To: design
Subject: a tethered vehicle for collecting dead fish

Salmon farms have to clear dead fish from the bottom of their net pens, and divers are the slow and risky way to do it. We want a piloted underwater vehicle (ROV) on a tether that sucks up the fish, holds them in its own cage and carries them to the surface. We plan 12 a year. Farm crews will service them on the quay with hand tools.

**Catch**
- 300 kg a dive. Single fish weigh up to 7 kg and are up to 180 mm deep in the body.
- Fish more than 60 mm deep must not fall out.

**Diving**
- The pens are 25 m deep. Going down empty and coming up full may take 4 minutes each.
- It must make headway, bow on, in a 0.3 m/s current, and rise level wherever the catch lies.
- It works against the netting and must not catch or cut it.
- The pilot has to see the bottom ahead and the edge of the inlet.

**Supply, already on the boats**
- A sea-water pump gives 85 L/min at 200 bar, with its relief valve at 210. At full flow its 60 m hose delivers 145 bar to the vehicle.
- A 22 mm cable brings 48 V DC, 130 W, data and video. The hose is also 22 mm outside.

**If the supply fails**
- An empty vehicle floats up by itself, with no more than 20 N of spare buoyancy.
- A full one can be hauled in by the tether with 500 N.

**On deck**
- Ready to dive, it fits a space 2.2 m long, 1.4 m wide and 1.3 m high, slings and tether aside.
- The crane lifts 600 kg, catch included.
- One person empties the cage with no more than 80 N of hand force, and releases the catch without standing in its way.

Everything outside lives in sea water. Electrical parts are sealed to IP68.

The designer's answer:

**What 300 kg of fish weigh, wet and dry**

Dead salmon are barely denser than the sea: 300 kg weigh about 124 N under water. On the crane the same catch puts 2,943 N on the floor. So the jets are sized for the wet case and the cage for the dry one. Rising 25 m in 4 minutes is 0.10 m/s, and drag on the 1.4 m² plan is only about 9 N.

**Water jets, because the cable carries only 130 W**

Electric propellers are the usual choice. Four of 100 mm sharing 133 N would need about 190 W before any losses, and they would turn beside netting. A lift bag needs only 12 L of air, but that air grows 3.5 times between 25 m and the surface.

The pump already delivers kilowatts, so I use water-jet eductors. Hose and valve losses leave 130 bar. A 1.5 mm jet then passes 14 L/min at about 159 m/s: 0.24 kg/s × 159 m/s = 38 N. With the water that the bell draws in I count on 40 N, to be tested.

Each bell pushes one way only, so there are eighteen:
- eight horizontal, in corner pairs 37° off the fore-and-aft line
- two upright, to dive
- four on the front wall, two on the door and two inclined at the sides, to rise

Four horizontal bells give 4 × 40 × cos 37° = 128 N ahead. At 0.3 m/s the vehicle drags about 50 N and its share of tether and hose about 28 N.

**Keeping a shifting catch level**

Lift at the bow alone would leave a catch lying aft hanging from the nose. With bells at both ends, the pilot's control shares the flow. Thrust goes with the square of flow:
- 40 L/min to the bow, 28 to the stern and 17 to the inclined bells give 183 N, centred 630 mm behind the front wall. That suits an even spread.
- 29, 28 and 28 L/min give 181 N at about 820 mm, for fish packed aft.

**A cage that weighs nothing in the sea**

The cage needs about 5.2 m² of panel. In 2 mm steel, before holes, that is 83 kg, or 72 kg under water, and would take 78 L more foam. HDPE floats. I use 30 mm side walls, a 20 mm front wall and door, and 15 mm floor and roof, all routed. Front wall, floor and roof sit in grooves in the side walls and are extrusion-welded. Twelve sets a year need no tooling.

Inside it is 1,180 × 1,020 × 525 mm. Loosely packed, 300 kg fill the rear 840 mm and leave the inlet flap room to swing. The largest drain hole is 38 mm.

The slings carry the side walls, so the floor hangs on four 20 × 50 mm bearers. The worst one takes 2,943 × 228/840 = 799 N. Over 1,020 mm that is 102 N m, or 12 MPa with no help from the floor, about half of HDPE's yield.

HDPE holds threads badly, so screws go into stainless tee nuts or right through the panel. A 316 channel under the roof's rear edge carries the hinges and the tether's eye bolt. A 316 angle under the floor's rear edge is the door sill.

**From the net to the cage**

A 254 mm duct slopes down to a funnel whose lip runs 5 mm above the runners. A 6 mm round rod edges the mouth, so no sheet edge there meets the net. Three 1.9 mm jets in the duct and two 1 mm jets in the funnel draw the water. The narrowest place is a 212 mm ring that leads fish past the nozzles. No powered part moves in the fish's path.

At 60 L/min and 75 bar I expect 1.3 m/s in the duct. Over a mouth of 0.156 m² that is 0.4 m/s. A rubber flap with a 270 mm backing disc closes the 250 × 259 mm inlet behind the fish.

The duct is sawn from tube; plate and funnel halves are laser-cut, and the halves rolled. All are 316 and TIG-welded together. The bells number 216 a year, enough for a simple two-part mould in glass-filled polypropylene. That asks for 3 mm walls, draft and a bore that narrows one way.

**Float**

A foam core rated for 90 m sits between a formed ASA skin and an ASA base, glued into one box on six posts. With two 3.2 kg lead weights aft, the vehicle displaces 184 kg and floats about 10 N light.

**A door released from the side**

The door hinges at the top. Four hooks on one 16 mm shaft hold its lower edge, and a 420 mm lever outside the right wall turns them. I estimate 490 N on the hooks from a full catch on deck. At 33 mm from the shaft that is 16 N m, or 39 N at the knob, and about 27 MPa of torsion where the hooks' 5 mm pins cross the shaft. An index pin 300 mm out takes 54 N.

Two 150 N gas springs hold the door open with 49 N m against its 30. Pulling it shut takes 19 N m at first and about 21 N m on the way down, or 62 N at the handle, if the springs keep to 150 N.

One spring alone would let the door fall, so an 8 mm steel pin locks it open. Pushed in from the right, above the door, it passes through a hinge's arm and lug 62.5 mm from the pivot. With both springs dead it takes 480 N, which bends the arm with about 6 MPa. While the door is shut, the pin is parked in the same arm, in an 8 mm hole that grips it lightly.

**Valves, camera and electronics**

Ten bought proportional valves, normally shut, sit in two 316 blocks. Coils, lamp, servo and camera draw about 120 W together. The board hangs from the lid of an anodised aluminium pot with O-rings and a zinc anode.

The camera and lamp tilt on a bought 3 N m servo. Less than 1 kg within 50 mm of the axis needs at most 0.5 N m. Stand and cradle are printed PA12.

**Hoses and leads**

Hoses are thermoplastic with polyester braid, 6 to 12 mm in bore, and keep 75 mm radius off the valve blocks. The door's hose crosses at the hinge axis. Swivel nuts draw up the swept elbows, so none has to swing past its neighbour.

**Building and servicing it**

Everything with a nut inside goes onto its panel on the bench. Then the cage is welded, and every later screw is driven from outside. Suction unit, roof thrusters, pot, valves, camera, float with the two upright thrusters, and door follow in that order. The flap comes out with the mounting plate after four bolts and five hoses.

**Check against the brief**

- 300 kg a dive: met for volume. The bearers reach half of yield, but one alone would sag about 60 mm at a modulus of 900 MPa. How far the welded floor stiffens them has to be worked out; the floor's sag and welds are to be tested with a proof load.
- Fish of 7 kg and 180 mm: the 212 mm bore passes them; suction to be tested.
- Fish over 60 mm stay in: met at the holes, 38 mm; the flap is to be tested.
- 4 minutes each way: met on paper, with at least 57 N to spare going up full, and 80 N against about 19 N going down empty; to be tested.
- Headway at 0.3 m/s: met when empty, 128 N against about 78; to be tested. Missed with a full catch: holding it up takes about 70 of the 85 L/min, so a full cage rises but hardly travels. The pump has no more to give, so I ask the buyer: may the crew tow a full cage by its tether?
- Rising level: met on paper fore and aft, by sharing the flow. Against a catch that lies to one side there is only the float's righting moment; to be tested. The heel must be calculated first: if the cage doesn't stay level, the left and right lift bells need separate valves.
- Net safety: missed. There are no propellers and the lip is round, but hoses, fittings and the lever stand exposed. Smooth guards must cover them wherever netting can reach, yet leave the bells' flow, the camera's view and the lever's swing free; trim and drag then have to be worked out again, and the whole tested on netting.
- View: met for the bottom ahead. The upper lip lies 32° down and the camera's axis is clear to about 37°. The line to the lip crosses the front edge of the camera's stand about 29 mm above the roof, and anything higher there would hide part of the lip. The edge is 18 mm high, so on paper the whole upper lip shows; to be tested. The lower lip is hidden: I ask the buyer whether the upper one is enough.
- Supply: met, 85 L/min and about 120 W of the 130 W. The hoses are rated at 210 bar, exactly the relief setting, with no margin above it. Pressure peaks are still to be worked out; if they pass 210 bar, the hoses need a higher rating.
- Floating up empty: about 10 N on paper, a small difference between two large figures; to be tested and trimmed in sea water.
- Hauling in full: met on paper. The net weight of 114 N is well under 500 N, and a pull of 500 N stresses the rail to 26 MPa. The tether grip is to be tested.
- Deck space: met, 1.91 × 1.19 × 1.15 m in 2.2 × 1.4 × 1.3 m.
- Crane: met. My budget was 165 kg, but the parts add up to about 183 kg, so 483 kg with the catch, of 600 kg. To be weighed.
- Emptying: the release is beside the cage, as asked. Hand force is 39 N at the lever and about 62 N at the door's handle on paper; to be tested, because gas springs push harder as they close. An eighth more force already makes it 80 N, the limit, so the sum needs the maker's force curve, and perhaps a lower handle. The floor is level, so fish that don't slide out have to be raked out. One gas spring alone gives 24.5 N m against the door's 30, so if the other failed the door would come down on whoever rakes: the stay pin goes in first, from beside the cage.
- IP68: to be tested, starting with a vacuum test of the pot.
- Sea water: life not shown. 316 can corrode in crevices, and the only anode is on the pot; whether the aluminium camera, lamp and servo need their own is to be settled.
- Hand tools: met for all screwed parts; cage panels need a plastic welder.

**To do next**

The model below has no net guards yet. Its release waits for all three:
1. Design the net guards.
2. Get the buyer's two answers.
3. Settle the open sums and corrosion protection listed above.

design.py (build123d, millimetres) builds the pieces and their assembly, and ends with product, the parts list, where each made piece names the folder of its shop programs. Its other words: bodies: what moves as one, the first standing still; joins: how the copies of a body hold; joints: a tree, each at 0 in the pose drawn; after: joints that move first; holds_by: the pair that keeps a setting, or hand, or load; stops: copies that meet at the end of a range; loops: pins that close a linkage; cables: drawn only; order: each copy with the way it comes from, and how far; show: about six seconds of the product at work; limbs: a latch, tab or flap that bends as part of its piece; carries: the load of its use; yearly: how many are made in a year; spec: the ratings, loads, sizes and flows of such a product; drives: what moves each axis; tools: tool points with their payload; balances: it walks, flies, swims or balances. Part 1 of 4:

FILE: design.py
"""A tethered ROV that sucks dead fish out of a net pen into its cage."""

import functools
import math

from build123d import *


UP = (Align.CENTER, Align.CENTER, Align.MIN)
DOWN = (Align.CENTER, Align.CENTER, Align.MAX)
X, Y, Z = Vector(1, 0, 0), Vector(0, 1, 0), Vector(0, 0, 1)
SIDES = (-1, 1)
CLEAR = {3: 3.4, 4: 4.5, 6: 6.6, 8: 9, 10: 11, 12: 13.5, 16: 17.5}
G18, G14, G38 = 9.728, 13.157, 16.662  # ISO 228 pipe threads G1/8, G1/4 and G3/8
PITCH = {3: 0.5, 6: 1, 8: 1.25, 10: 1.5, 16: 2, G18: 0.907, G14: 1.337, G38: 1.337}
STUB = {G18: 8, G14: 12, G38: 12}  # stud lengths of ISO 1179 fittings
TAP_DRILL = {3: 2.5, 6: 5, 8: 6.8, 10: 8.5, G18: 8.8, G14: 11.8, G38: 15}
WASHER = {6: (6.4, 12, 1.6), 8: (8.4, 16, 1.6), 10: (10.5, 20, 2), 12: (13, 24, 2.5), 16: (17, 30, 3)}
WIDE_WASHER = {6: (6.4, 18, 1.6), 8: (8.4, 24, 2), 10: (10.5, 30, 2.5), 16: (17, 50, 3)}  # ISO 7093, for bearing on polyethylene
# No thread is cut in polyethylene: screws pass through a panel into a tee nut on its far side.
TEE_NUT = {6: (8, 11, 18, 1.5), 8: (10, 12, 22, 1.5), 10: (12, 13, 25, 2)}  # its hole, the barrel's length, the flange and its thickness
SHOULDER = {8: (6, 11, 13, 5.5), 12: (10, 16, 18, 9)}  # ISO 7379: thread, its length, head, its height
HEX_AF = {6: 10, 8: 13, 10: 16, 12: 18, 16: 24}

# Cage. y = 0 is the face of the front wall.
CAGE_W, CAGE_L, CAGE_H = 1080, 1300, 640
SIDE_T, WALL_T, DECK_T = 30, 20, 15
PROUD = 40  # the side walls stand out past the front wall
INNER = CAGE_W / 2 - SIDE_T
MID_Y = CAGE_L / 2 - PROUD
GROOVE_DEPTH, GROOVE_PLAY = 8, 0.4  # housings for the panels
PANEL_W = 2 * (INNER + GROOVE_DEPTH)
FLOOR_Z, ROOF_Z = 80, 635  # underside of the floor, top of the roof
UNDER_ROOF = ROOF_Z - DECK_T
DECK_END = 1200
RUNNER_RISE, RUNNER_RUN, RUNNER_R, CORNER_R, EDGE_R = 80, 125, 50, 35, 5
SLOT_L, SLOT_H, SLOT_Z, SLOT_PITCH = 165, 36, 52, 228
SLOT_YS = [MID_Y + k * SLOT_PITCH for k in range(-2, 3)]
SIDE_HOLE, SIDE_PITCH, SIDE_ROW, SIDE_FIRST = 38, 64, 51, (128, 530)
FRONT_HOLE, FRONT_PITCH, FRONT_ROW, FRONT_TOP = 35, 58.5, 45, 539
DECK_PITCH = 76  # drain holes in floor and roof
NAME_W, NAME_H, NAME_T, NAME_AT = 240, 126, 5, (605, 373)
BEARER_H = 50
BEARER_YS = [y + SLOT_PITCH / 2 for y in SLOT_YS[:-1]]
KEEL_NOSE, KEEL_NOSE_CUT, KEEL_TAIL_CUT = 70, (70, 50), (35, 25)  # run and rise
KEEL_SLOTS = [(SLOT_YS[0], SLOT_L / 2), (SLOT_YS[-1], SLOT_L / 2)]  # for the slings
GUIDE_L, GUIDE_OUT, GUIDE_T, GUIDE_GAP, GUIDE_Z = 200, 48, 30, (64, 33), 600
GUIDE_YS, GUIDE_SCREW, GUIDE_SEAT, GUIDE_BORE = (190, 1120), 62, 25, 17
# A steel rail under the roof's rear edge takes the hinges and the eye bolt to the side walls
RAIL_Y, RAIL_W, RAIL_H, RAIL_T, RAIL_R, RAIL_END, WELD_NUT_HOLE = 1159, 70, 50, 3, 4, (148, 54, 6), 8
# A steel angle under the floor's rear edge, housed in the side walls, is the door's sill: it sags 1 mm under the full catch
SILL_Y, SILL_W, SILL_T, SILL_SCREW_Y, SILL_SCREW_XS, SILL_NOTCH = 1158, 40, 5, 1180, (100, 350), 11

# Door, hinges, gas springs and latch
DOOR_W, DOOR_TOP = 2 * INNER - 6, ROOF_Z - 3
DOOR_Y = DECK_END + WALL_T
HINGE_X, HINGE_T, HINGE_PLAY, HINGE_OUT, ARM_BORE, LUG_BORE, PIN_L = 330, 24, 1, 20, 12.1, 12.4, 50
HINGE_AT = (DOOR_Y + HINGE_OUT, ROOF_Z + 15)
ARM_SCREWS, LUG_SCREWS, ARM_TOP, LUG_TOP = (-98, -64), (-45, -80), 21, 15
# With the door open, the stay pin goes through the right hinge's arm and lug, midway between the lug's bolts, and takes 480 N if both gas springs fail.
# While the door is shut it is parked between the arm's bolts.
STAY_AT, STAY_PARK, ARM_END, STAY_PIN = 62.5, (-81, 3), 78, (8, 58)
HANDLE_AT, HANDLE_L, HANDLE_H, HANDLE_D, HANDLE_R, HANDLE_TAP = (7.5 * FRONT_PITCH, 314), 180, 45, 12, 20, 12
# The door is locked like a tipper's tailgate: a shaft in the sill's lee turns four hooks up behind its lower edge, and a lever outside the right wall turns the shaft.
# The full catch presses on the hooks with 490 N, 33 above the shaft: 16 N m, or 39 N at the lever's knob and 54 N across its index pin.
# With the pin drawn the lever falls back to its stop and stays there, and the hand that works it is beside the cage.
LATCH_AT, LATCH_D, LATCH_BORE, LATCH_SOCKET, LATCH_OPEN = (1178, 58), 16, 16.5, 18, 40
HOOK_T, HOOK_HUB, HOOK_BACK, HOOK_TOP, HOOK_PIN, HOOK_PLAY = 12, 14, 14, 44, (5, 26), 1
HOOK_XS = [s * x for s in SIDES for x in (SIDE_T / 2 + HOOK_PLAY + HOOK_T / 2, 400)]
LEVER_L, LEVER_HUB, LEVER_TIP, LEVER_T, LEVER_GAP, LEVER_LEAN, LEVER_WELD = 420, 20, 14, 8, 2, 4, 5
STOP_AT, STOP_HEAD, STOP_GROOVE = 80, 13, 14
INDEX_AT, INDEX_THREAD, INDEX_PIN, INDEX_STROKE, INDEX_L, KEEPER_W, KEEPER_L = 300, (16, 1.5), 8, 12, 26, 8.5, 14
# Two gas springs hold the door open with 49 N m against its 30, and stop it at full stroke.
DOOR_OPEN, STRUT_X, STRUT_FLOOR_Y, STRUT_DOOR_Z = 90, 480, 1100, 500
STRUT_BRACKET, STRUT_SCREWS, STRUT_PIN_Z, STRUT_PIN_L = (50, 44, 42), (15, 30), 26, 16
STRUT_D, STRUT_ROD, STRUT_EYE, STRUT_NECK, STRUT_CAP, STRUT_TUBE = 19, 8, 10, 40, 245, 260

# Duct and funnel
PLATE_W, PLATE_Z, PLATE_T = 390, (120, 512), 3
PLATE_BOLTS = [(s * 152, z) for s in SIDES for z in (152, 480)]
DUCT_D, DUCT_T, DUCT_L, DUCT_Z, DUCT_SLOPE = 254, 2, 230, 262, 15
INLET = ((DUCT_D - 2 * DUCT_T) / 2, (DUCT_D - 2 * DUCT_T) / 2 / math.cos(math.radians(DUCT_SLOPE)))
RING_AT, RING_OUT, RING_IN, RING_T, RING_BACK, RING_LAND, RING_FRONT = 195, 123.5, 106, 3, -7, 13, 32  # the ring leads the fish past the duct's nozzles
BOSS_D, BOSS_HEAD, BOSS_L, BOSS_ANGLES = 22, 25, 14, (0, 90, 180)
BOSS_SEAT, BOSS_LEAN, BOSS_FLAT = (8.5, -10), 12, 9
FUNNEL_SLOPE, FUNNEL_L, FUNNEL_T, WELD_GAP = 22, 305, 2, 0.05
THROAT_FLAT, MOUTH_R, MOUTH_FLAT, MOUTH_RISE = 1, 148, 153, 64
RIM_D = 6
JET_AT, JET_LEAN, JET_D, JET_BORE, JET_OUT = 0.77, 35, 28, 20, 49
MESH_FROM, MESH_TO, MESH_HALF, MESH_LAP, MESH_T, FRAME_T = 62, 278, (28, 98), 9, 1, 3
MESH_HOLE, MESH_PITCH, FRAME_BAR, FRAME_BARS = 5, 15, 5, (0.42, 0.9)
# The stream packs the catch, which weighs almost nothing in water, against the door: 300 kg fill the rear 840 of the cage and leave the flap its 300 to swing in.
# The flap hangs on the back of the mounting plate and comes out with it, through a window in the front wall
FLAP_R, FLAP_T, FLAP_TONGUE, FLAP_PLAY, FLAP_OPEN = 137, 3, 220, 3, 120
FLAP_STUD_Z, FLAP_STUD_XS, FLAP_STUD, FLAP_HOLE, FLAP_BAR = 440, (-80, 0, 80), (6, 16, 7.5, 1), 8, (200, 24, 3)
BACKING_R, BACKING_T, BACKING_SCREW_R = 135, 5, 85  # it spans the inlet, so that the fish can't push the flap through
MANIFOLD_AT, MANIFOLD_HALF, MANIFOLD_T, MANIFOLD_BOSS = (112, 612), 52, 25, 22
MANIFOLD_PORTS, MANIFOLD_INLET, MANIFOLD_SCREWS, MANIFOLD_EAR = (-30, 26), 26, [(-11.5, -20), (7.5, -20)], 8
# Three jets in the duct and two in the funnel pass 25 L/min at 14 bar for smolts, and 60 L/min at 75 bar for a 7 kg fish.
# Their 90 N then drives 1.3 m/s through the duct and 0.4 m/s through the mouth. A bell's jet passes 14 L/min at 130 bar, and the bell gives 40 N.
NOZZLE_AF, NOZZLE_HEAD, NOZZLE_STUB, SUCTION_JET, SWEEP_JET, LIFT_JET = 8, 5, 8, 1.9, 1, 1.5

# Bells: eighteen water-jet eductors. The mouth is at z = 0 and the water runs toward +z.
BELL_D, BELL_BAND, BELL_CONE, BELL_WAIST, BELL_L = 96, 24, 76, 113, 186
WAIST_D, OUTLET_D, BELL_WALL, BELL_FILLET = 60, 48, 3, 2
EAR_R, EAR_W, EAR_TOP, BRIDGE_T = 59, 24, 22, 8
EAR_SCREWS = [(53.5, s * 7.5) for s in SIDES]
RING_Z, RING_W, RING_BOSS, RING_BOSS_AF, RING_LINER = 128, 18, 39, 13, 2.5  # pipe ring on the outlet, its hexagon boss, and its rubber
PORT_X, PORT_Z, JET_BOSS_Z, JET_BRIDGE_TOP, JET_BRIDGE_END, JET_ARM, JET_HUB = 70, 52, 30, -6, 83, 13, 19
JET_BRIDGE_NOSE, JET_NOSE_W = -13, 15  # a flat on the hub, for the second plug of the gallery
# Where they stand
THRUSTER_Z, THRUSTER_SWING, THRUSTER_ROLL = 697, 37, 30
FRONT_FEET, REAR_FEET = [(397, 157), (302, 282)], [(428, 592), (422, 780)]
FOOT_H = THRUSTER_Z - RING_BOSS - ROOF_Z
FOOT_FLANGE, FOOT_STEM, FOOT_HEAD, FOOT_SLOT, FOOT_SCREW, FOOT_WELL = (44, 4), 14, (20, 4), (RING_BOSS_AF + 0.2, 4), 16, 14
INCLINED_AT, INCLINED_DIP = (486, 830, 719), 46
UPRIGHT_AT = (66, -4, 832)
UPRIGHT_EARS = (45, 0)  # where each bridge points, from +x; the front one lies behind its bell, out of the camera's view
BRACKET_T, BRACKET_R, LOCK_WASHER_T = 5, 5, 2
INCLINED_BRACKET, INCLINED_SCREWS, RING_KEEPER_T = (46, 68, 102), (30, 54), 3
UPRIGHT_BRACKET, UPRIGHT_SCREWS = (60, 59, 52), (18, 40)
EDUCTOR_XS, EDUCTOR_Y, U_BOLT_AT = (4.5 * FRONT_PITCH, 7.5 * FRONT_PITCH), -52, 109
STERN_X = EDUCTOR_XS[0]  # two more on the door lift the stern
U_BOLT_Z = FRONT_TOP - 5 * FRONT_ROW
U_BOLT_D, U_BOLT_R, U_BOLT_LEG = 6, WAIST_D / 2 + 3, 84
SADDLE_W, SADDLE_H, SADDLE_T = 84, 36, 12

# Float
FLOAT_Y, FLOAT_BASE_Z, BASE_T, SKIN_T, FLOAT_TOP = 570, 845, 15, 3.2, 950  # the skin is 4 mm sheet, thinned by forming
LIP_Z = FLOAT_BASE_Z + BASE_T
LIP_W, LIP_L, LIP_R = 800, 1050, 20
FLOAT_CORNERS = [(283, 460), (350, 270)]
FLOAT_DRAFT, FLOAT_CORNER_R, FLOAT_EDGE_R, FLOAT_ROOT_R = 3, 25, 12, 10
STUD_X, STUD_Y = 372, 495
FLOAT_STUDS = [(s * STUD_X, y) for y in (-STUD_Y, 0, STUD_Y) for s in SIDES]
POST_D, POST_THREAD = 16, 22
POST_W, POST_T, POST_BEND, POST_OVER, POST_FOOT, POST_SCREWS = 30, 6, 9, 18, 72, (31, 57)
FRONT_POST, REAR_POST = (306, 170), (255, 880)
BUOY_AT, BUOY_D, BUOY_H, BUOY_ROD = (-100, 890), 250, 200, 320
KNOT_AT = (-135, 480, 1005)  # where the handling line gathers the slings
SLING_W, SLING_T, SLING_TWIST, SLING_SECTIONS, SLING_RUN = 34, 10, 50, 140, 20

# Junction pot
POT_AT, POT_D, POT_WALL, POT_L = (130, 470), 160, 5, 80
CAP_D, CAP_T, SPIGOT_D, SPIGOT_L = 190, 10, 149.8, 14
SEAL_D, SEAL_W, SEAL_AT, LID_RECESS = 145.2, 4, 5, (134, 10)
TIE_R, TIE_ANGLES, POT_FOOT_ANGLES = 87, (22.5, 112.5, 202.5, 292.5), (0, 180)
SOCKET_R, SOCKET_D, PLUG_H = 54, 12, 48
SOCKETS = {"depth": 0, "servo": 45, "tether": 90, "rear valves": 135, "vent": 180, "front valves": 225, "lamp": 270, "camera": 315}
COMPASS, COMPASS_SCREW = (48, 24, 9), 20
BOARD, BOARD_CORNER_R, BOARD_HOLES, PILLAR_H = (124, 72, 2), 4, [(a * 57, b * 20) for a in SIDES for b in SIDES], 25
# The board hangs face down from the lid and comes out with it; each plug lies under its socket.
BOARD_PLUGS, BOARD_PLUG_H = {
    "front valves": (-32, 30), "lamp": (-2, 30), "compass": (16, 30), "camera": (32, 30), "depth": (45, 30),
    "rear valves": (-32, -30), "supply": (-6, -29), "bus": (10, -30), "servo": (30, -30), "leak": (45, -30),
}, 9
POT_FLOOR = CAP_T + SPIGOT_L
LID_Z = ROOF_Z + 2 * CAP_T + POT_L

# Valve blocks
VALVE_BLOCKS, BLOCK_Z = [(-215, 590), (-125, 385)], 728
BLOCK_L, BLOCK_W, VALVE_YS = 200, 50, [38 * k for k in range(-2, 3)]
OUTLET_LEANS = (20, -35)  # the rear block's hoses run forward, the front block's aft
SUPPLY_Z, SEAT_Z, OUTLET_Z, SEAT_D, VALVE_THREAD, VALVE_STUB = 13, 25, 31, 12, (20, 1.5), 12  # the valve's cavity
SPOT_DEPTH, VALVE_SPOT, OUTLET_SPOT, PORT_CHAMFER, SEAT_LEAD_IN = 0.5, 30, 25, 0.3, (13.5, 60)  # spot faces as in ISO 1179-1; the lead-in's mouth and angle
VALVE_H, VALVE_BORE, SPOOL_D, SPOOL_FROM, SPOOL_TO, SPOOL_LIFT = 50, 5, 6, -23, 34, 6
BLOCK_SCREWS = [(17, s * 57) for s in SIDES]
STAND_L, STAND_T, STAND_WEB, STAND_FOOT, STAND_SCREW = 150, 3, 42, 38, (66, 52)
LINK_D, LINK_WALL, LINK_R = 16, 2, 32  # a bent pipe joins the two blocks, in ISO 8434-1 compression fittings 16S
LINK_AT, LINK_SOCKET, LINK_NUT, SUPPLY_SIZE = 32, 14, (30, 18, 36), 24  # the tee's branch; the nut's flats, and from where to where it stands

# Camera
TILT_AT, TILT_DOWN = (100, 716), 42
LAMP_X, LAMP_D, CAMERA_X, CAMERA_D = -85, 40, -5, 50
HOUSING_FROM, HOUSING_TO, TROUGH_T, BANDS_AT, DOME_H = -45, 60, 3, (-34, -21), 12
CHEEKS, PIVOT_CHEEK = [(-140, -126), (-52, -40)], (26, 38)
STAND_X, STAND_Y, STAND_H = (-230, 51), (16, 135), 18
LEFT_POST, RIGHT_POST = (-189, -177), (39, 51)
CAMERA_SCREWS, STAND_SEAT = [(-210, 34), (-208, 108), (-51, 30)], 10
STAND_CORNER, STAND_BORES = (20, 50), (-220, -200, -98, -35)  # the cut corner, and holes in the front edge, over which the camera sees the inlet's lip
SERVO_D, SERVO_L, SERVO_EAR = 44, 72, 28

# Tether
TETHER_D, CLAMP_AT, CLAMP, CLAMP_BORE_X, CLAMP_SCREW_X = 22, (170, 1105), (110, 25, 45), 15, 42
CLAMP_SQUEEZE, EYE_AT, EYE_SHANK = 1, (265, RAIL_Y), 50
TERMINATION_AT, TERMINATION, TERMINATION_SCREW = (CLAMP_AT[0] + CLAMP_BORE_X, 930), (44, 120, 6), 33
# With these weights it displaces 184 kg of sea water and floats within a degree of level, about 10 N light.
WEIGHT, WEIGHT_XS, WEIGHT_Y, WEIGHT_SCREW = (176, 45, 36), (-110, 110), 1122, 60


FLIP = Rot(180, 0, 0)


def frame(origin, z, x):
    return Location(Plane(origin=origin, x_dir=x, z_dir=z))


def spot(place, x=0.0, y=0.0, z=0.0):
    return [round(v, 3) for v in (place * Pos(x, y, z)).position]


def on_plan(place, x=0.0):
    return tuple(spot(place, x)[:2])


def way(place, x=0.0, y=0.0, z=0.0):
    return [round(v, 5) for v in (place * Pos(x, y, z)).position - place.position]


def polar(r, angle):
    return r * math.cos(math.radians(angle)), r * math.sin(math.radians(angle))


def half_section(points):
    """The (radius, z) outline of a round piece."""
    with BuildSketch(Plane.XZ) as section:
        Polygon(*points, align=None)
    return section.sketch


def rod(d, z0, z1):
    """The section of a plain cylinder on the z axis."""
    return half_section([(0, z0), (d / 2, z0), (d / 2, z1), (0, z1)])


def hexagon(af, plane):
    with BuildSketch(plane) as flats:
        RegularPolygon(af / 2, 6, major_radius=False)
    return flats.sketch


def tapped(places, d, depth, drilled=0, pilot=None):
    """Tapped holes that go down from each place, with the tap drill's run-on under them."""
    with Locations(*places):
        Cylinder(d / 2, depth, align=DOWN, mode=Mode.SUBTRACT)
        if drilled:
            Cylinder((pilot or TAP_DRILL[d]) / 2, drilled, align=DOWN, mode=Mode.SUBTRACT)


def staggered(count, pitch, top, rows, step):
    """Rows of count and count - 1 holes about x = 0."""
    return [((k - (count - 1 - row % 2) / 2) * pitch, top - row * step) for row in range(rows) for k in range(count - row % 2)]


def clear_of(holes, others, room):
    return [h for h in holes if all(math.dist(h, o) > room for o in others)]


def nut_holes(nuts):
    """The holes, by diameter, for tee nuts that are listed by thread."""
    return {TEE_NUT[m][0]: points for m, points in nuts.items()}


# ---------------------------------------------------------------- cage

SIDE_HOLES = [
    (y, z)
    for row in range(7)
    for k in range(17)
    for y, z in [(SIDE_FIRST[0] + (k - row % 2 / 2) * SIDE_PITCH, SIDE_FIRST[1] - row * SIDE_ROW)]
    if abs(y - NAME_AT[0]) > NAME_W / 2 + 15 or abs(z - NAME_AT[1]) > NAME_H / 2 + 15
]
GUIDE_HOLES, RAIL_HOLES = ([(y + s * GUIDE_SCREW, GUIDE_Z) for s in SIDES] for y in GUIDE_YS)
SIDE_NUTS = {8: GUIDE_HOLES}
SIDE_DRILLED = {CLEAR[8]: RAIL_HOLES, **nut_holes(SIDE_NUTS)}
KEEPER_AT = tuple(Vector(LATCH_AT) + polar(INDEX_AT, 90 - LEVER_LEAN))[:2]
# Housings on the inner face: from, to, width
GROOVES = [
    ((WALL_T / 2, FLOOR_Z - 1), (WALL_T / 2, CAGE_H + 5), WALL_T + GROOVE_PLAY),
    ((WALL_T / 2, FLOOR_Z + DECK_T / 2), (DECK_END + 1, FLOOR_Z + DECK_T / 2), DECK_T + GROOVE_PLAY),
    ((WALL_T / 2, ROOF_Z - DECK_T / 2), (DECK_END + 1, ROOF_Z - DECK_T / 2), DECK_T + GROOVE_PLAY),
    *[((y, FLOOR_Z - BEARER_H - 1), (y, FLOOR_Z + 2), WALL_T + GROOVE_PLAY) for y in BEARER_YS],
]
SILL_GROOVES = [
    ((SILL_Y + SILL_T / 2, FLOOR_Z - SILL_W), (SILL_Y + SILL_T / 2, FLOOR_Z + 2), SILL_T + GROOVE_PLAY),
    ((SILL_Y + SILL_T / 2, FLOOR_Z - SILL_T / 2 + GROOVE_PLAY / 2), (SILL_Y + SILL_W, FLOOR_Z - SILL_T / 2 + GROOVE_PLAY / 2), SILL_T + GROOVE_PLAY),
]
U_BOLT_HOLES = [(s * x + leg * U_BOLT_R, U_BOLT_Z) for s in SIDES for x in EDUCTOR_XS for leg in SIDES]
MANIFOLD_HOLES = [(MANIFOLD_AT[0] + x, MANIFOLD_AT[1] + z) for x, z in MANIFOLD_SCREWS]
FRONT_HOLES = [
    (x, z)
    for x, z in clear_of(staggered(17, FRONT_PITCH, FRONT_TOP, 9, FRONT_ROW), U_BOLT_HOLES, 33)
    if abs(x) > PLATE_W / 2 + 8 or z > PLATE_Z[1] + 20
]
STERN_HOLES = [(s * STERN_X + leg * U_BOLT_R, U_BOLT_Z) for s in SIDES for leg in SIDES]
HANDLE_HOLES = [(HANDLE_AT[0], HANDLE_AT[1] + s * HANDLE_L / 2) for s in SIDES]
LUG_X = HINGE_X - HINGE_T - HINGE_PLAY
LUG_HOLES = [(s * LUG_X, HINGE_AT[1] + z) for s in SIDES for z in LUG_SCREWS]
STRUT_FACE = STRUT_X - STRUT_EYE / 2 - 0.5
STRUT_FLOOR_HOLES, STRUT_DOOR_HOLES = (
    [(s * (STRUT_FACE - STRUT_SCREWS[1]), at + k * STRUT_SCREWS[0]) for s in SIDES for k in SIDES] for at in (STRUT_FLOOR_Y, STRUT_DOOR_Z)
)
DOOR_HOLES = clear_of(clear_of(staggered(17, FRONT_PITCH, FRONT_TOP, 9, FRONT_ROW), STERN_HOLES + HANDLE_HOLES, 33), LUG_HOLES + STRUT_DOOR_HOLES, 50)
WEIGHT_HOLES = [(x + s * WEIGHT_SCREW, WEIGHT_Y) for x in WEIGHT_XS for s in SIDES]
SILL_HOLES = [(s * x, SILL_SCREW_Y) for s in SIDES for x in SILL_SCREW_XS]
FLOOR_HOLES = clear_of([(s * (k + 0.75) * DECK_PITCH, y + j * DECK_PITCH * 0.9) for s in SIDES for k in range(6) for y in SLOT_YS for j in (-1, 0, 1)], STRUT_FLOOR_HOLES + WEIGHT_HOLES, 35)
# The x of each foot points the way its bell blows; that of each post, at its stud in the float.
FEET = [frame((s * x, y, ROOF_Z), Z, (s * across, end * along, 0)) for along, across in [polar(1, THRUSTER_SWING)] for end, feet in ((1, FRONT_FEET), (-1, REAR_FEET)) for x, y in feet for s in SIDES]
POSTS = [frame((s * x, y, ROOF_Z), Z, (s * (STUD_X - x), FLOAT_Y + end * STUD_Y - y, 0)) for end, (x, y) in zip(SIDES, (FRONT_POST, REAR_POST)) for s in SIDES]
FOOT_HOLES = [on_plan(foot, s * FOOT_SCREW) for foot in FEET for s in SIDES]
POST_HOLES = [on_plan(post, -x) for post in POSTS for x in POST_SCREWS]
MIDDLE_POSTS = [(s * STUD_X, FLOAT_Y) for s in SIDES]
POT_FOOT_HOLES = [polar(TIE_R, a) for a in POT_FOOT_ANGLES]
POT_FEET = [(POT_AT[0] + x, POT_AT[1] + y) for x, y in POT_FOOT_HOLES]
CLAMP_HOLES = [(CLAMP_AT[0] + s * CLAMP_SCREW_X, CLAMP_AT[1]) for s in SIDES]
TERMINATION_HOLES = [(TERMINATION_AT[0] + s * TERMINATION_SCREW, TERMINATION_AT[1]) for s in SIDES]
INCLINED_HOLES = [(s * INCLINED_AT[0], INCLINED_AT[1] + RING_BOSS + y) for s in SIDES for y in INCLINED_SCREWS]
STAND_HOLES = [(x + STAND_SCREW[0], y + s * STAND_SCREW[1]) for x, y in VALVE_BLOCKS for s in SIDES]
ARM_HOLES = [(s * HINGE_X, HINGE_AT[0] + y) for s in SIDES for y in ARM_SCREWS]
FRONT_NUTS = {6: MANIFOLD_HOLES, 10: PLATE_BOLTS}
FLOOR_NUTS, DOOR_NUTS = {6: WEIGHT_HOLES}, {8: LUG_HOLES}
ROOF_NUTS = {6: FOOT_HOLES + INCLINED_HOLES + STAND_HOLES + CAMERA_SCREWS + POT_FEET + TERMINATION_HOLES, 8: POST_HOLES + CLAMP_HOLES}
FRONT_DRILLED = {CLEAR[6]: U_BOLT_HOLES, **nut_holes(FRONT_NUTS)}
FLOOR_DRILLED = {CLEAR[6]: STRUT_FLOOR_HOLES + SILL_HOLES, **nut_holes(FLOOR_NUTS)}
DOOR_DRILLED = {CLEAR[6]: STRUT_DOOR_HOLES + STERN_HOLES + HANDLE_HOLES, **nut_holes(DOOR_NUTS)}
ROOF_DRILLED = {CLEAR[6]: ARM_HOLES, CLEAR[10]: MIDDLE_POSTS, FOOT_WELL: [on_plan(foot) for foot in FEET], CLEAR[16]: [EYE_AT], **nut_holes(ROOF_NUTS)}
ROOF_HOLES = clear_of([(x * DECK_PITCH * 1.5, MID_Y + y * DECK_PITCH * 1.5) for x in range(-3, 4) for y in range(-3, 5)], [p for group in ROOF_DRILLED.values() for p in group], 55)


def runner_outline(front, rear, height, nose, tail, top_r):
    """A side view whose lower corners are cut away like a sledge's, each by a run and a rise."""
    with BuildSketch() as outline:
        Polygon((front + nose[0], 0), (rear - tail[0], 0), (rear, tail[1]), (rear, height), (front, height), (front, nose[1]), align=None)
        for (_, rise), way_out in ((nose, -1), (tail, 1)):
            fillet([v for v in outline.vertices() if v.Y < rise + 1 and way_out * (v.X - MID_Y) > 0], min(RUNNER_R, rise))
        if top_r:
            fillet([v for v in outline.vertices() if v.Y > height - 1], top_r)
    return outline.sketch


def side_outline():
    return runner_outline(-PROUD, CAGE_L - PROUD, CAGE_H, (RUNNER_RUN, RUNNER_RISE), (RUNNER_RUN, RUNNER_RISE), CORNER_R)


def slot_outline(y, length):
    with BuildSketch() as outline:
        with Locations((y, SLOT_Z)):
            SlotOverall(length, SLOT_H)
    return outline.sketch


def groove_outline(a, b, width):
    with BuildSketch() as outline:
        with Locations(((a[0] + b[0]) / 2, (a[1] + b[1]) / 2)):
            SlotCenterToCenter(math.dist(a, b), width, rotation=90 * (a[0] == b[0]))
    return outline.sketch


@functools.cache
def make_left_wall():
    with BuildPart() as wall:
        extrude(side_outline(), SIDE_T)
        fillet(wall.edges().group_by(Axis.Z)[0], EDGE_R)
        with BuildSketch():
            with Locations(*SIDE_HOLES):
                Circle(SIDE_HOLE / 2)
            add([slot_outline(y, SLOT_L) for y in SLOT_YS])
            for d, holes in SIDE_DRILLED.items():
                with Locations(*holes):
                    Circle(d / 2)
        extrude(amount=SIDE_T, mode=Mode.SUBTRACT)
        with BuildSketch(Plane.XY.offset(SIDE_T)):
            add([groove_outline(*groove) for groove in GROOVES + SILL_GROOVES])
        extrude(amount=-GROOVE_DEPTH, mode=Mode.SUBTRACT)
        with Locations((*LATCH_AT, SIDE_T)):
            Hole(LATCH_BORE / 2, LATCH_SOCKET)  # the latch shaft's bearing
    return wall.part


def stop_groove():
    """The head of the lever's stop screw runs in it, and meets its end when the hooks are down"""
    ahead, play = 2, math.degrees((STOP_GROOVE - STOP_HEAD) / 2 / STOP_AT)
    with BuildSketch() as outline:
        SlotArc(CenterArc(LATCH_AT, STOP_AT, 90 - LEVER_LEAN + ahead, play - LATCH_OPEN - ahead, mode=Mode.PRIVATE), STOP_GROOVE)
    return outline.sketch


def keeper_slot():
    """The index pin drops into it. It lies along the steel lever, against which the wall shrinks and grows with the weather"""
    with BuildSketch() as outline:
        with Locations(KEEPER_AT):
            SlotOverall(KEEPER_L, KEEPER_W, rotation=90 - LEVER_LEAN)
    return outline.sketch


def make_right_wall():
    """The left wall's mirror image, with the latch shaft's bearing open, a slot for the index pin and a groove for the stop."""
    blank, slot, groove = mirror(make_left_wall(), Plane.XY), keeper_slot(), stop_groove()
    with BuildPart() as wall:
        add(blank)
        with Locations(LATCH_AT):
            Hole(LATCH_BORE / 2)
        extrude(slot, SIDE_T, dir=-Z, mode=Mode.SUBTRACT)
        extrude(groove, GROOVE_DEPTH, dir=-Z, mode=Mode.SUBTRACT)
    return wall.part


def panel_outline(width, low, high):
    with BuildSketch() as outline:
        with Locations((0, (low + high) / 2)):
            Rectangle(width, high - low)
    return outline.sketch


def window_outline():
    """The flap passes through it, and the mounting plate covers it"""
    return Pos(0, DUCT_Z) * flap_outline(FLAP_PLAY)


def make_front_wall():
    with BuildPart() as wall:
        extrude(panel_outline(PANEL_W, FLOOR_Z, ROOF_Z), WALL_T)
        with BuildSketch():
            add(window_outline())
            for d, holes in ((FRONT_HOLE, FRONT_HOLES), *FRONT_DRILLED.items()):
                with Locations(*holes):
                    Circle(d / 2)
        extrude(amount=WALL_T, mode=Mode.SUBTRACT)
    return wall.part


def make_floor():
    with BuildPart() as floor:
        extrude(panel_outline(PANEL_W, WALL_T, DECK_END), DECK_T)
        with BuildSketch():
            for d, holes in ((FRONT_HOLE, FLOOR_HOLES), *FLOOR_DRILLED.items()):
                with Locations(*holes):
                    Circle(d / 2)
        extrude(amount=DECK_T, mode=Mode.SUBTRACT)
    return floor.part


def make_roof():
    with BuildPart() as roof:
        extrude(panel_outline(PANEL_W, WALL_T, DECK_END), DECK_T)
        with BuildSketch():
            for d, holes in ((FRONT_HOLE, ROOF_HOLES), *ROOF_DRILLED.items()):
                with Locations(*holes):
                    Circle(d / 2)
        extrude(amount=DECK_T, mode=Mode.SUBTRACT)
    return roof.part


def keel_outline():
    """Notched for the bearers and the sill; its tail is the latch shaft's middle bearing."""
    with BuildSketch() as outline:
        add(runner_outline(KEEL_NOSE, DECK_END, FLOOR_Z, KEEL_NOSE_CUT, KEEL_TAIL_CUT, 0))
        with Locations(*[(y, FLOOR_Z) for y in BEARER_YS]):
            RectangleRounded(WALL_T + GROOVE_PLAY, 2 * (BEARER_H + 6), 5.5, mode=Mode.SUBTRACT)
        with Locations((SILL_Y + SILL_T + GROOVE_PLAY, FLOOR_Z)):
            RectangleRounded(SILL_NOTCH, 2 * (SILL_W + 6), 5.2, align=(Align.MAX, Align.CENTER), mode=Mode.SUBTRACT)
            Rectangle(2 * SILL_W, 2 * SILL_T, align=(Align.MIN, Align.CENTER), mode=Mode.SUBTRACT)
    return outline.sketch


def make_keel():
    with BuildPart() as keel:
        extrude(keel_outline(), SIDE_T)
        with BuildSketch():
            add([slot_outline(*slot) for slot in KEEL_SLOTS])
        extrude(amount=SIDE_T, mode=Mode.SUBTRACT)
        with Locations(LATCH_AT):
            Hole(LATCH_BORE / 2)
    return keel.part


def make_bearer():
    with BuildPart() as bearer:
        extrude(panel_outline(PANEL_W, 0, BEARER_H), WALL_T)
    return bearer.part


RAIL_L = 2 * (INNER - RAIL_END[2])
RAIL_LINE = [(s * (RAIL_W - RAIL_T) / 2, z) for s, z in ((-1, -RAIL_H), (-1, -RAIL_T / 2), (1, -RAIL_T / 2), (1, -RAIL_H))]


def make_roof_rail():
    """A channel along y, with its back on z = 0."""
    with BuildPart() as rail:
        extrude(folded(RAIL_LINE, RAIL_T, RAIL_R), RAIL_L / 2, both=True)
        for d, holes in ((WELD_NUT_HOLE, ARM_HOLES), (CLEAR[16], [EYE_AT])):
            with Locations(*[(RAIL_Y - y, x) for x, y in holes]):
                Hole(d / 2, 2 * RAIL_T)
    return rail.part


def rail_end_outline():
    with BuildSketch() as outline:
        with Locations((GUIDE_YS[1], UNDER_ROOF - RAIL_END[1] / 2)):
            RectangleRounded(*RAIL_END[:2], 3)
    return outline.sketch


def make_rail_end():
    """The rear sling guide's screws go into it."""
    with BuildPart() as end:
        extrude(rail_end_outline(), RAIL_END[2])
        with Locations(*RAIL_HOLES):
            Hole(8 / 2)
    return end.part


SILL_TAPS = [frame((y - SILL_Y, 0, -x), -Y, X) for x, y in SILL_HOLES]


def make_sill():
    """Along z; the leg on x lies under the floor."""
    with BuildPart() as sill:
        with BuildSketch():
            Rectangle(SILL_W, SILL_T, align=Align.MIN)
            Rectangle(SILL_T, SILL_W, align=Align.MIN)
        extrude(amount=PANEL_W / 2, both=True)
        tapped(SILL_TAPS, 6, SILL_T)
    return sill.part


def name_outline():
    with BuildSketch() as outline:
        RectangleRounded(NAME_W, NAME_H, 8)
    return outline.sketch


def make_name_plate():
    with BuildPart() as plate:
        extrude(name_outline(), NAME_T)
    return plate.part


def guide_outline():
    with BuildSketch() as outline:
        Rectangle(GUIDE_L, GUIDE_OUT, align=(Align.CENTER, Align.MIN))
        fillet(outline.vertices().group_by(Axis.Y)[-1], 25)
        RectangleRounded(GUIDE_GAP[0], 2 * GUIDE_GAP[1], 10, mode=Mode.SUBTRACT)
    return outline.sketch


def make_sling_guide():
    with BuildPart() as guide:
        extrude(guide_outline(), GUIDE_T)
        with Locations(*[frame((s * GUIDE_SCREW, GUIDE_OUT, GUIDE_T / 2), Y, X) for s in SIDES]):
            CounterBoreHole(CLEAR[8] / 2, GUIDE_BORE / 2, GUIDE_OUT - GUIDE_SEAT)
    return guide.part


# ---------------------------------------------------------------- door


def door_outline():
    with BuildSketch() as outline:
        add(panel_outline(DOOR_W, FLOOR_Z, DOOR_TOP))
        fillet(outline.vertices(), 10)
    return outline.sketch


def make_door():
    with BuildPart() as door:
        extrude(door_outline(), WALL_T)
        with BuildSketch():
            for d, holes in ((FRONT_HOLE, DOOR_HOLES), *DOOR_DRILLED.items()):
                with Locations(*holes):
                    Circle(d / 2)
        extrude(amount=WALL_T, mode=Mode.SUBTRACT)
    return door.part


def arm_outline():
    """About the pivot."""
    sole = ROOF_Z - HINGE_AT[1]
    with BuildSketch() as outline:
        Polygon((-120, sole), (ARM_END, sole), (ARM_END, ARM_TOP), (-120, ARM_TOP), align=None)
        fillet([v for v in outline.vertices() if v.Y > 0 or v.X > 0], 10)
    return outline.sketch


def make_hinge_arm():
    with BuildPart() as arm:
        extrude(arm_outline(), HINGE_T)
        Hole(ARM_BORE / 2)
        with Locations(STAY_PARK):
            Hole(STAY_PIN[0] / 2)  # a push fit, which holds the parked pin
        with Locations((STAY_AT, 0)):
            Hole(CLEAR[8] / 2)
        with Locations(*[frame((x, ARM_TOP, HINGE_T / 2), Y, X) for x in ARM_SCREWS]):
            Hole(CLEAR[6] / 2)
    return arm.part


def lug_outline():
    with BuildSketch() as outline:
        Polygon((-HINGE_OUT, -95), (LUG_TOP, -95), (LUG_TOP, 15), (-HINGE_OUT, 15), align=None)
        fillet([v for v in outline.vertices() if v.Y > 0], 15)
        fillet([v for v in outline.vertices() if v.Y < -90 and v.X > 0], 6)
    return outline.sketch


def make_hinge_lug():
    with BuildPart() as lug:
        extrude(lug_outline(), HINGE_T)
        Hole(LUG_BORE / 2)
        with Locations((0, -STAY_AT)):
            Hole(CLEAR[8] / 2)  # it meets the arm's hole when the door is open
        with Locations(*[frame((LUG_TOP, y, HINGE_T / 2), X, Y) for y in LUG_SCREWS]):
            Hole(CLEAR[8] / 2)
    return lug.part


def make_stay_pin():
    """Its head bears on z = 0; the locking balls near its tip are left out."""
    d, length = STAY_PIN
    with BuildPart() as pin:
        revolve(half_section([(0, -length), (d / 2 - 1, -length), (d / 2, 1 - length), (d / 2, 0), (9, 0), (9, 10), (4, 10), (4, 18), (0, 18)]), Axis.Z)
    return pin.part


def folded(line, t, r):
    """The section of a bent strip in XZ, about its middle line."""
    with BuildSketch(Plane.XZ) as section:
        with BuildLine():
            FilletPolyline(*line, radius=r + t / 2)
        trace(line_width=t)
    return section.sketch


def make_door_handle():
    half = HANDLE_L / 2
    with BuildPart() as handle:
        with BuildLine(Plane.XZ) as path:
            FilletPolyline((-half, 0), (-half, HANDLE_H), (half, HANDLE_H), (half, 0), radius=HANDLE_R)
        with BuildSketch():
            with Locations((-half, 0)):
                Circle(HANDLE_D / 2)
        sweep(path=path.wire())
        tapped([Pos(s * half, 0) * FLIP for s in SIDES], 6, HANDLE_TAP)
    return handle.part


LEVER_X = CAGE_W / 2 + LEVER_GAP
SHAFT_ENDS, SHAFT_PLAY, SHAFT_CHAMFER = (4 - INNER - LATCH_SOCKET, LEVER_X + LEVER_T + LEVER_WELD), 0.04, 1
SHAFT_PINS = [frame((0, -LATCH_D / 2, x), -Y, X) for x in HOOK_XS]


def make_latch_shaft():
    """Bright bar, h9, along z, which is the cage's x."""
    with BuildPart() as shaft:
        revolve(rod(LATCH_D - SHAFT_PLAY, *SHAFT_ENDS), Axis.Z)
        chamfer(shaft.edges().filter_by(GeomType.CIRCLE), SHAFT_CHAMFER)
        with Locations(*SHAFT_PINS):
            Hole(HOOK_PIN[0] / 2)
    return shaft.part


HOOK_FACE, HOOK_DRILL = DOOR_Y - LATCH_AT[0], frame((0, -HOOK_HUB, HOOK_T / 2), -Y, X)


def hook_outline():
    """About the shaft: it reaches back under the door and up its outer face."""
    hub, back = HOOK_HUB, HOOK_FACE + HOOK_BACK
    with BuildSketch() as outline:
        Polygon((0, -hub), (hub, -hub), (back, 4), (back - 2, HOOK_TOP), (HOOK_FACE, HOOK_TOP), (HOOK_FACE, hub), (0, hub), align=None)
        fillet([v for v in outline.vertices() if v.X > 0 and v.Y < hub - 1], 14)
        fillet([v for v in outline.vertices() if v.X > HOOK_FACE - 1 and v.Y > hub - 1 and (v.Y > HOOK_TOP - 1 or v.X < HOOK_FACE + 1)], 5)
        Circle(hub)
    return outline.sketch


def make_latch_hook():
    with BuildPart() as hook:
        extrude(hook_outline(), HOOK_T)
        Hole(LATCH_D / 2)
        with Locations(HOOK_DRILL):
            Hole(HOOK_PIN[0] / 2)
    return hook.part


def make_hook_pin():
    """Free, it is 0.5 larger than its hole; its slot has all but closed here."""
    with BuildPart() as pin:
        Cylinder(HOOK_PIN[0] / 2 + 0.04, HOOK_PIN[1])
        Hole(HOOK_PIN[0] / 2 - 1)
    return pin.part


LEVER_BORE, LEVER_TAPS = LATCH_D + 0.3, [(STOP_AT, 8, PITCH[8]), (INDEX_AT, *INDEX_THREAD), (LEVER_L, 8, PITCH[8])]


def lever_outline():
    lean = math.degrees(math.acos((LEVER_HUB - LEVER_TIP) / LEVER_L))
    (a, b), (c, d) = polar(LEVER_HUB, lean), polar(LEVER_TIP, lean)
    with BuildSketch() as outline:
        with BuildLine():
            ThreePointArc((a, b), (-LEVER_HUB, 0), (a, -b))
            Line((a, -b), (LEVER_L + c, -d))
            ThreePointArc((LEVER_L + c, -d), (LEVER_L + LEVER_TIP, 0), (LEVER_L + c, d))
            Line((LEVER_L + c, d), (a, b))
        make_face()
    return outline.sketch


def make_latch_lever():
    with BuildPart() as lever:
        extrude(lever_outline(), LEVER_T)
        Hole(LEVER_BORE / 2)
        for at, d, _ in LEVER_TAPS:
            tapped([(at, 0, LEVER_T)], d, LEVER_T)
    return lever.part


def make_latch_knob():
    with BuildPart() as knob:
        revolve(half_section([(0, 0), (8, 0), (8, 10), (11, 16), (11, 50), (8, 54), (0, 54)]), Axis.Z)
        revolve(rod(8, -LEVER_T, 0), Axis.Z)
    return knob.part


def make_index_body():
    """Screwed in flush with the lever's back; its lock nut bears on z = 0."""
    with BuildPart() as body:
        revolve(rod(INDEX_THREAD[0], -LEVER_T, INDEX_L - LEVER_T), Axis.Z)
        extrude(hexagon(HEX_AF[16], Plane.XY), 8)
        extrude(hexagon(17, Plane.XY.offset(INDEX_L - LEVER_T)), 8)
        Hole(INDEX_PIN / 2 + 0.03)
    return body.part


def make_index_pin():
    """The spring inside the body holds it out."""
    r, tip, top = INDEX_PIN / 2, -LEVER_T - INDEX_STROKE, INDEX_L - LEVER_T + 8
    with BuildPart() as pin:
        revolve(half_section([(0, tip), (r - 0.8, tip), (r, tip + 0.8), (r, top), (8, top), (8, top + 11), (15.5, top + 16), (15.5, top + 21), (11, top + 24), (0, top + 24)]), Axis.Z)
    return pin.part


STRUT_FOOT = [(STRUT_SCREWS[1], s * STRUT_SCREWS[0]) for s in SIDES]
STRUT_LOW, STRUT_HIGH = Vector(0, STRUT_FLOOR_Y, FLOOR_Z + DECK_T + STRUT_PIN_Z), Vector(0, DECK_END - STRUT_PIN_Z, STRUT_DOOR_Z)
STRUT_SHUT = (STRUT_HIGH - STRUT_LOW).length
STRUT_OPEN = ((STRUT_HIGH - (0, *HINGE_AT)).rotate(Axis.X, DOOR_OPEN) + (0, *HINGE_AT) - STRUT_LOW).length


def make_strut_bracket():
    """Its foot is tapped, so that the screws go in from outside the cage."""
    return angle_bracket(*STRUT_BRACKET, STRUT_FOOT, STRUT_PIN_Z, STRUT_ROD + 0.2, screw_d=6)


def strut_eye():
    """Its pin lies along x and its neck along +z."""
    with BuildPart() as eye:
        with BuildSketch(Plane.YZ):
            with Locations((0, STRUT_NECK / 2 - 4)):
                RectangleRounded(16, STRUT_NECK + 8, 4)
            Circle((STRUT_ROD + 0.1) / 2, mode=Mode.SUBTRACT)
        extrude(amount=STRUT_EYE / 2, both=True)
    return eye.part


def make_strut_tube():
    eye, bore, guide = strut_eye(), STRUT_D / 2 - 1.5, STRUT_ROD / 2 + 0.05
    with BuildPart() as tube:
        add(eye)
        revolve(rod(STRUT_D, STRUT_NECK - 2, STRUT_TUBE), Axis.Z)
        revolve(half_section([(0, STRUT_NECK + 5), (bore, STRUT_NECK + 5), (bore, STRUT_CAP), (guide, STRUT_CAP), (guide, STRUT_TUBE), (0, STRUT_TUBE)]), Axis.Z, mode=Mode.SUBTRACT)
    return tube.part


def make_strut_rod():
    eye, piston = strut_eye(), STRUT_OPEN - STRUT_CAP
    with BuildPart() as bar:
        add(eye)
        revolve(rod(STRUT_ROD, STRUT_NECK - 2, piston), Axis.Z)
        revolve(rod(STRUT_D - 3.1, piston, piston + 10), Axis.Z)
    return bar.part


BACKING_HOLES = [polar(BACKING_SCREW_R, a) for a in (30, 150, 270)]


def backing_outline():
    with BuildSketch() as outline:
        Circle(BACKING_R)
    return outline.sketch


def make_flap_backing():
    with BuildPart() as backing:
        extrude(backing_outline(), BACKING_T)
        with Locations(*BACKING_HOLES):
            Hole(CLEAR[6] / 2)
    return backing.part


def flap_outline(play=0):
    top = FLAP_STUD_Z - DUCT_Z + FLAP_BAR[1] / 2 + play
    with BuildSketch() as outline:
        Circle(FLAP_R + play)
        Rectangle(FLAP_TONGUE + 2 * play, top, align=(Align.CENTER, Align.MIN))
        fillet([v for v in outline.vertices() if v.Y > 1], 10 + play)
    return outline.sketch


def make_flap():
    with BuildPart() as flap:
        extrude(flap_outline(), FLAP_T)
        with Locations(*[(x, FLAP_STUD_Z - DUCT_Z) for x in FLAP_STUD_XS]):
            Hole(FLAP_HOLE / 2)
        with Locations(*BACKING_HOLES):
            Hole(CLEAR[6] / 2)
    return flap.part


def make_flap_bar():
    with BuildPart() as bar:
        with BuildSketch():
            RectangleRounded(*FLAP_BAR[:2], 5)
            with Locations(*[(x, 0) for x in FLAP_STUD_XS]):
                Circle(CLEAR[6] / 2, mode=Mode.SUBTRACT)
        extrude(amount=FLAP_BAR[2])
    return bar.part


def make_flap_stud():
    d, length, flange, t = FLAP_STUD
    with BuildPart() as stud:
        revolve(half_section([(0, 0), (flange / 2, 0), (flange / 2, t), (d / 2, t), (d / 2, length), (0, length)]), Axis.Z)
    return stud.part


# ---------------------------------------------------------------- suction


def make_mounting_plate():
    with BuildPart() as plate:
        with BuildSketch() as blank:
            add(panel_outline(PLATE_W, *PLATE_Z))
            fillet(blank.vertices(), 3)
            with Locations((0, DUCT_Z)):
                Ellipse(*INLET, mode=Mode.SUBTRACT)
            with Locations(*PLATE_BOLTS):
                Circle(CLEAR[10] / 2, mode=Mode.SUBTRACT)
        extrude(amount=PLATE_T)
    return plate.part


def make_duct():
    """Along z from the plate to the funnel, y up."""
    with BuildPart() as duct:
        revolve(half_section([(DUCT_D / 2, -50), (DUCT_D / 2, DUCT_L + 50), (DUCT_D / 2 - DUCT_T, DUCT_L + 50), (DUCT_D / 2 - DUCT_T, -50)]), Axis.Z)
        split(bisect_by=Plane.XY.rotated((-DUCT_SLOPE, 0, 0)))
        split(bisect_by=Plane(Pos(0, 0, DUCT_L) * Rot(FUNNEL_SLOPE - DUCT_SLOPE, 0, 0)), keep=Keep.BOTTOM)
        with Locations(*[frame((*polar(DUCT_D / 2, a), RING_AT), polar(1, a), Z) for a in BOSS_ANGLES]):
            Hole(BOSS_D / 2, 10)
    return duct.part


RING_PROFILE = [
    (RING_IN + RING_T, RING_BACK), (RING_IN + RING_T, RING_LAND - 1), (RING_OUT, RING_FRONT - RING_T), (RING_OUT, RING_FRONT),
    (RING_OUT - 1.5, RING_FRONT), (RING_IN, RING_LAND), (RING_IN, RING_BACK),
]
RING_SOCKETS = [frame((*polar(RING_IN + RING_T, a), 0), polar(1, a), Z) for a in BOSS_ANGLES]


def make_nozzle_ring():
    """It hangs on the three bosses, 1.5 clear of the duct all round"""
    with BuildPart() as ring:
        revolve(half_section(RING_PROFILE), Axis.Z)
        with Locations(*RING_SOCKETS):
            Hole(BOSS_D / 2, 10)
    return ring.part


BOSS_END, BOSS_SPIGOT = RING_IN + DUCT_T - DUCT_D / 2, BOSS_D - 0.2
BOSS_NOZZLE = Pos(BOSS_SEAT[0], 0, BOSS_SEAT[1]) * Rot(0, 90 + BOSS_LEAN, 0)
BOSS_PORT, BOSS_WAY, BOSS_TAP = (14, 17), 5, (10, 13)

def make_duct_boss():
    """Along z, outward from the duct's bore. It leads the water through the wall to a nozzle on its +x side, so that the duct takes no pressure."""
    with BuildPart() as boss:
        with BuildSketch(Plane.XY.offset(DUCT_T)):
            Rectangle(BOSS_HEAD, BOSS_HEAD)
        extrude(amount=BOSS_L - DUCT_T)
        r = BOSS_SPIGOT / 2
        revolve(half_section([(0, BOSS_END), (r - 1, BOSS_END), (r, BOSS_END + 1), (r, DUCT_T), (0, DUCT_T)]), Axis.Z)
        with Locations(BOSS_NOZZLE * Pos(-BOSS_FLAT, 0)):
            Box(BOSS_D, BOSS_D, BOSS_D, align=(Align.MIN, Align.CENTER, Align.MIN), mode=Mode.SUBTRACT)
        tapped([(0, 0, BOSS_L)], G14, *BOSS_PORT)
        revolve(rod(BOSS_WAY, BOSS_SEAT[1], 0), Axis.Z, mode=Mode.SUBTRACT)
        tapped([BOSS_NOZZLE], 6, *BOSS_TAP)
    return boss.part


NOZZLE_BORE, NOZZLE_RELIEF = (3, 9), (4.7, 1.6)
NOZZLE_PROFILE = [(2.3, -NOZZLE_STUB), (3, 0.7 - NOZZLE_STUB), (3, 0)]


def make_nozzle(orifice):
    with BuildPart() as nozzle:
        extrude(hexagon(NOZZLE_AF, Plane.XY), NOZZLE_HEAD)
        revolve(half_section([(0, -NOZZLE_STUB), *NOZZLE_PROFILE, (0, 0)]), Axis.Z)
        revolve(half_section([(NOZZLE_RELIEF[0] / 2, 0), (4, 0), (4, -NOZZLE_RELIEF[1]), (NOZZLE_RELIEF[0] / 2, -NOZZLE_RELIEF[1])]), Axis.Z, mode=Mode.SUBTRACT)
        revolve(rod(NOZZLE_BORE[0], -NOZZLE_STUB, NOZZLE_BORE[1] - NOZZLE_STUB), Axis.Z, mode=Mode.SUBTRACT)
        Hole(orifice / 2)
    return nozzle.part


def make_suction_nozzle():
    return make_nozzle(SUCTION_JET)


def make_sweep_nozzle():
    """The funnel's jets cross ahead of the throat and sweep the fish off its sides."""
    return make_nozzle(SWEEP_JET)


def make_lift_nozzle():
    return make_nozzle(LIFT_JET)


def funnel_rule(side, angle):
    """The straight line on the funnel's outside from throat to mouth, and the outward normal along it. z runs to the mouth, y up."""
    c, s = polar(1, angle)
    throat = Vector(side * (THROAT_FLAT + DUCT_D / 2 * c), DUCT_D / 2 * s, 0)
    mouth = Vector(side * (MOUTH_FLAT + MOUTH_R * c), MOUTH_RISE + MOUTH_R * s, FUNNEL_L)
    out = Vector(side * c, s, 0)
    return throat, mouth, (out - Z * ((mouth - throat).dot(out) / FUNNEL_L)).normalized()


def on_funnel(side, angle, share):
    throat, mouth, normal = funnel_rule(side, angle)
    return frame(throat + (mouth - throat) * share, normal, mouth - throat)


PORTS = [on_funnel(s, 0, JET_AT) for s in SIDES]
PORT_HALF = (JET_BORE / 2 / math.sin(math.radians(JET_LEAN)), JET_BORE / 2)
TOP_FLAT = frame((0, DUCT_D / 2, 0), funnel_rule(1, 90)[2], -X)


def mesh_outline(inset=0):
    with BuildSketch() as outline:
        Polygon((-MESH_HALF[0], MESH_FROM), (MESH_HALF[0], MESH_FROM), (MESH_HALF[1], MESH_TO), (-MESH_HALF[1], MESH_TO), align=None)
        if inset:
            offset(amount=-inset, kind=Kind.INTERSECTION)
        fillet(outline.vertices(), 3)
    return outline.sketch


def funnel_half(half):
    """A flat triangle between two quarter cones; the seams run along the sides, through the jet ports."""
    edges = []
    for end in (0, 1):
        arcs = [Edge.make_three_point_arc(*[funnel_rule(s, half * a)[end] for a in angles]) for s, angles in ((-1, (0, 45, 90)), (1, (90, 45, 0)))]
        edges.append([arcs[0], Edge.make_line(arcs[0] @ 1, arcs[1] @ 0), arcs[1]])
    skin = Shell([Face.make_surface_from_curves(a, b) for a, b in zip(*edges)])
    sheet = max((Solid.thicken(skin, t) for t in (FUNNEL_T, -FUNNEL_T)), key=lambda s: -s.bounding_box().size.X)
    with BuildPart() as shell:
        add(sheet)
        with BuildSketch(*[Plane(port) for port in PORTS]):
            Ellipse(*PORT_HALF)
        extrude(amount=6, both=True, mode=Mode.SUBTRACT)
        if half > 0:
            extrude(TOP_FLAT * mesh_outline(MESH_LAP), 6, both=True, mode=Mode.SUBTRACT)  # window under the mesh
    return shell.part


def make_funnel_top():
    return funnel_half(1)


def make_funnel_bottom():
    return funnel_half(-1)


RIM_R, RIM_GAP = MOUTH_R + 1, 0.4


def make_rim():
    with BuildPart() as rim:
        with BuildLine() as path:
            Line((RIM_GAP / 2, -RIM_R), (MOUTH_FLAT, -RIM_R))
            ThreePointArc((MOUTH_FLAT, -RIM_R), (MOUTH_FLAT + RIM_R, 0), (MOUTH_FLAT, RIM_R))
            Line((MOUTH_FLAT, RIM_R), (-MOUTH_FLAT, RIM_R))
            ThreePointArc((-MOUTH_FLAT, RIM_R), (-MOUTH_FLAT - RIM_R, 0), (-MOUTH_FLAT, -RIM_R))
            Line((-MOUTH_FLAT, -RIM_R), (-RIM_GAP / 2, -RIM_R))
        with BuildSketch(Plane((RIM_GAP / 2, -RIM_R, 0), z_dir=X)):
            Circle(RIM_D / 2)
        sweep(path=path.wire())
    return rim.part


def mesh_half_width(y):
    return MESH_HALF[0] + (MESH_HALF[1] - MESH_HALF[0]) * (y - MESH_FROM) / (MESH_TO - MESH_FROM)


MESH_HOLES = [
    (x, y)
    for x, y in staggered(13, MESH_PITCH, MESH_TO - 14, 15, 0.89 * MESH_PITCH)
    if abs(x) < mesh_half_width(y) - 13
]


def make_sight_mesh():
    with BuildPart() as mesh:
        extrude(mesh_outline(), MESH_T)
        with BuildSketch():
            with Locations(*MESH_HOLES):
                Circle(MESH_HOLE / 2)
        extrude(amount=MESH_T, mode=Mode.SUBTRACT)
    return mesh.part


def make_mesh_frame():
    with BuildPart() as bars:
        with BuildSketch():
            add(mesh_outline())
            add(mesh_outline(FRAME_BAR), mode=Mode.SUBTRACT)
            for share in FRAME_BARS:
                y = MESH_FROM + share * (MESH_TO - MESH_FROM)
                with Locations((0, y)):
                    Rectangle(2 * mesh_half_width(y) - FRAME_BAR, FRAME_BAR - 1)
        extrude(amount=FRAME_T)
    return bars.part


JET_TIP = JET_D / 2 / math.tan(math.radians(JET_LEAN))
JET_SEAT, JET_THREAD = 22, 14  # the nozzle's seat, and the depth of the G1/4 port


def make_jet_boss():
    """Along z, outward from where its axis meets the funnel; the toe is on +x."""
    with BuildPart() as boss:
        revolve(half_section([(JET_BORE / 2, -JET_TIP - 1), (JET_D / 2, -JET_TIP - 1), (JET_D / 2, JET_OUT - 1), (JET_D / 2 - 1, JET_OUT), (0, JET_OUT), (0, JET_SEAT), (JET_BORE / 2, JET_SEAT)]), Axis.Z)
        split(bisect_by=Plane.XY.rotated((0, 90 - JET_LEAN, 0)))
        tapped([(0, 0, JET_OUT)], G14, JET_THREAD, JET_THREAD + 4)
        Hole(6 / 2)
    return boss.part


def manifold_outline():
    with BuildSketch() as outline:
        RectangleRounded(2 * MANIFOLD_HALF, MANIFOLD_T - 1, 1)
        with Locations(*[(x, -14) for x in MANIFOLD_PORTS], (MANIFOLD_INLET, 7)):
            Rectangle(MANIFOLD_BOSS, 28)
        with Locations((sum(MANIFOLD_PORTS) / 2, -14)):
            Rectangle(MANIFOLD_PORTS[1] - MANIFOLD_PORTS[0], 28)
        fillet([v for v in outline.vertices() if abs(abs(v.Y) - (MANIFOLD_T - 1) / 2) < 0.01 and abs(v.X) < MANIFOLD_HALF - 2], 4.5)
    return outline.sketch


MANIFOLD_LOW, MANIFOLD_HIGH = -28, 21
MANIFOLD_RECESS = (MANIFOLD_PORTS[1] - MANIFOLD_PORTS[0] - MANIFOLD_BOSS, -12)
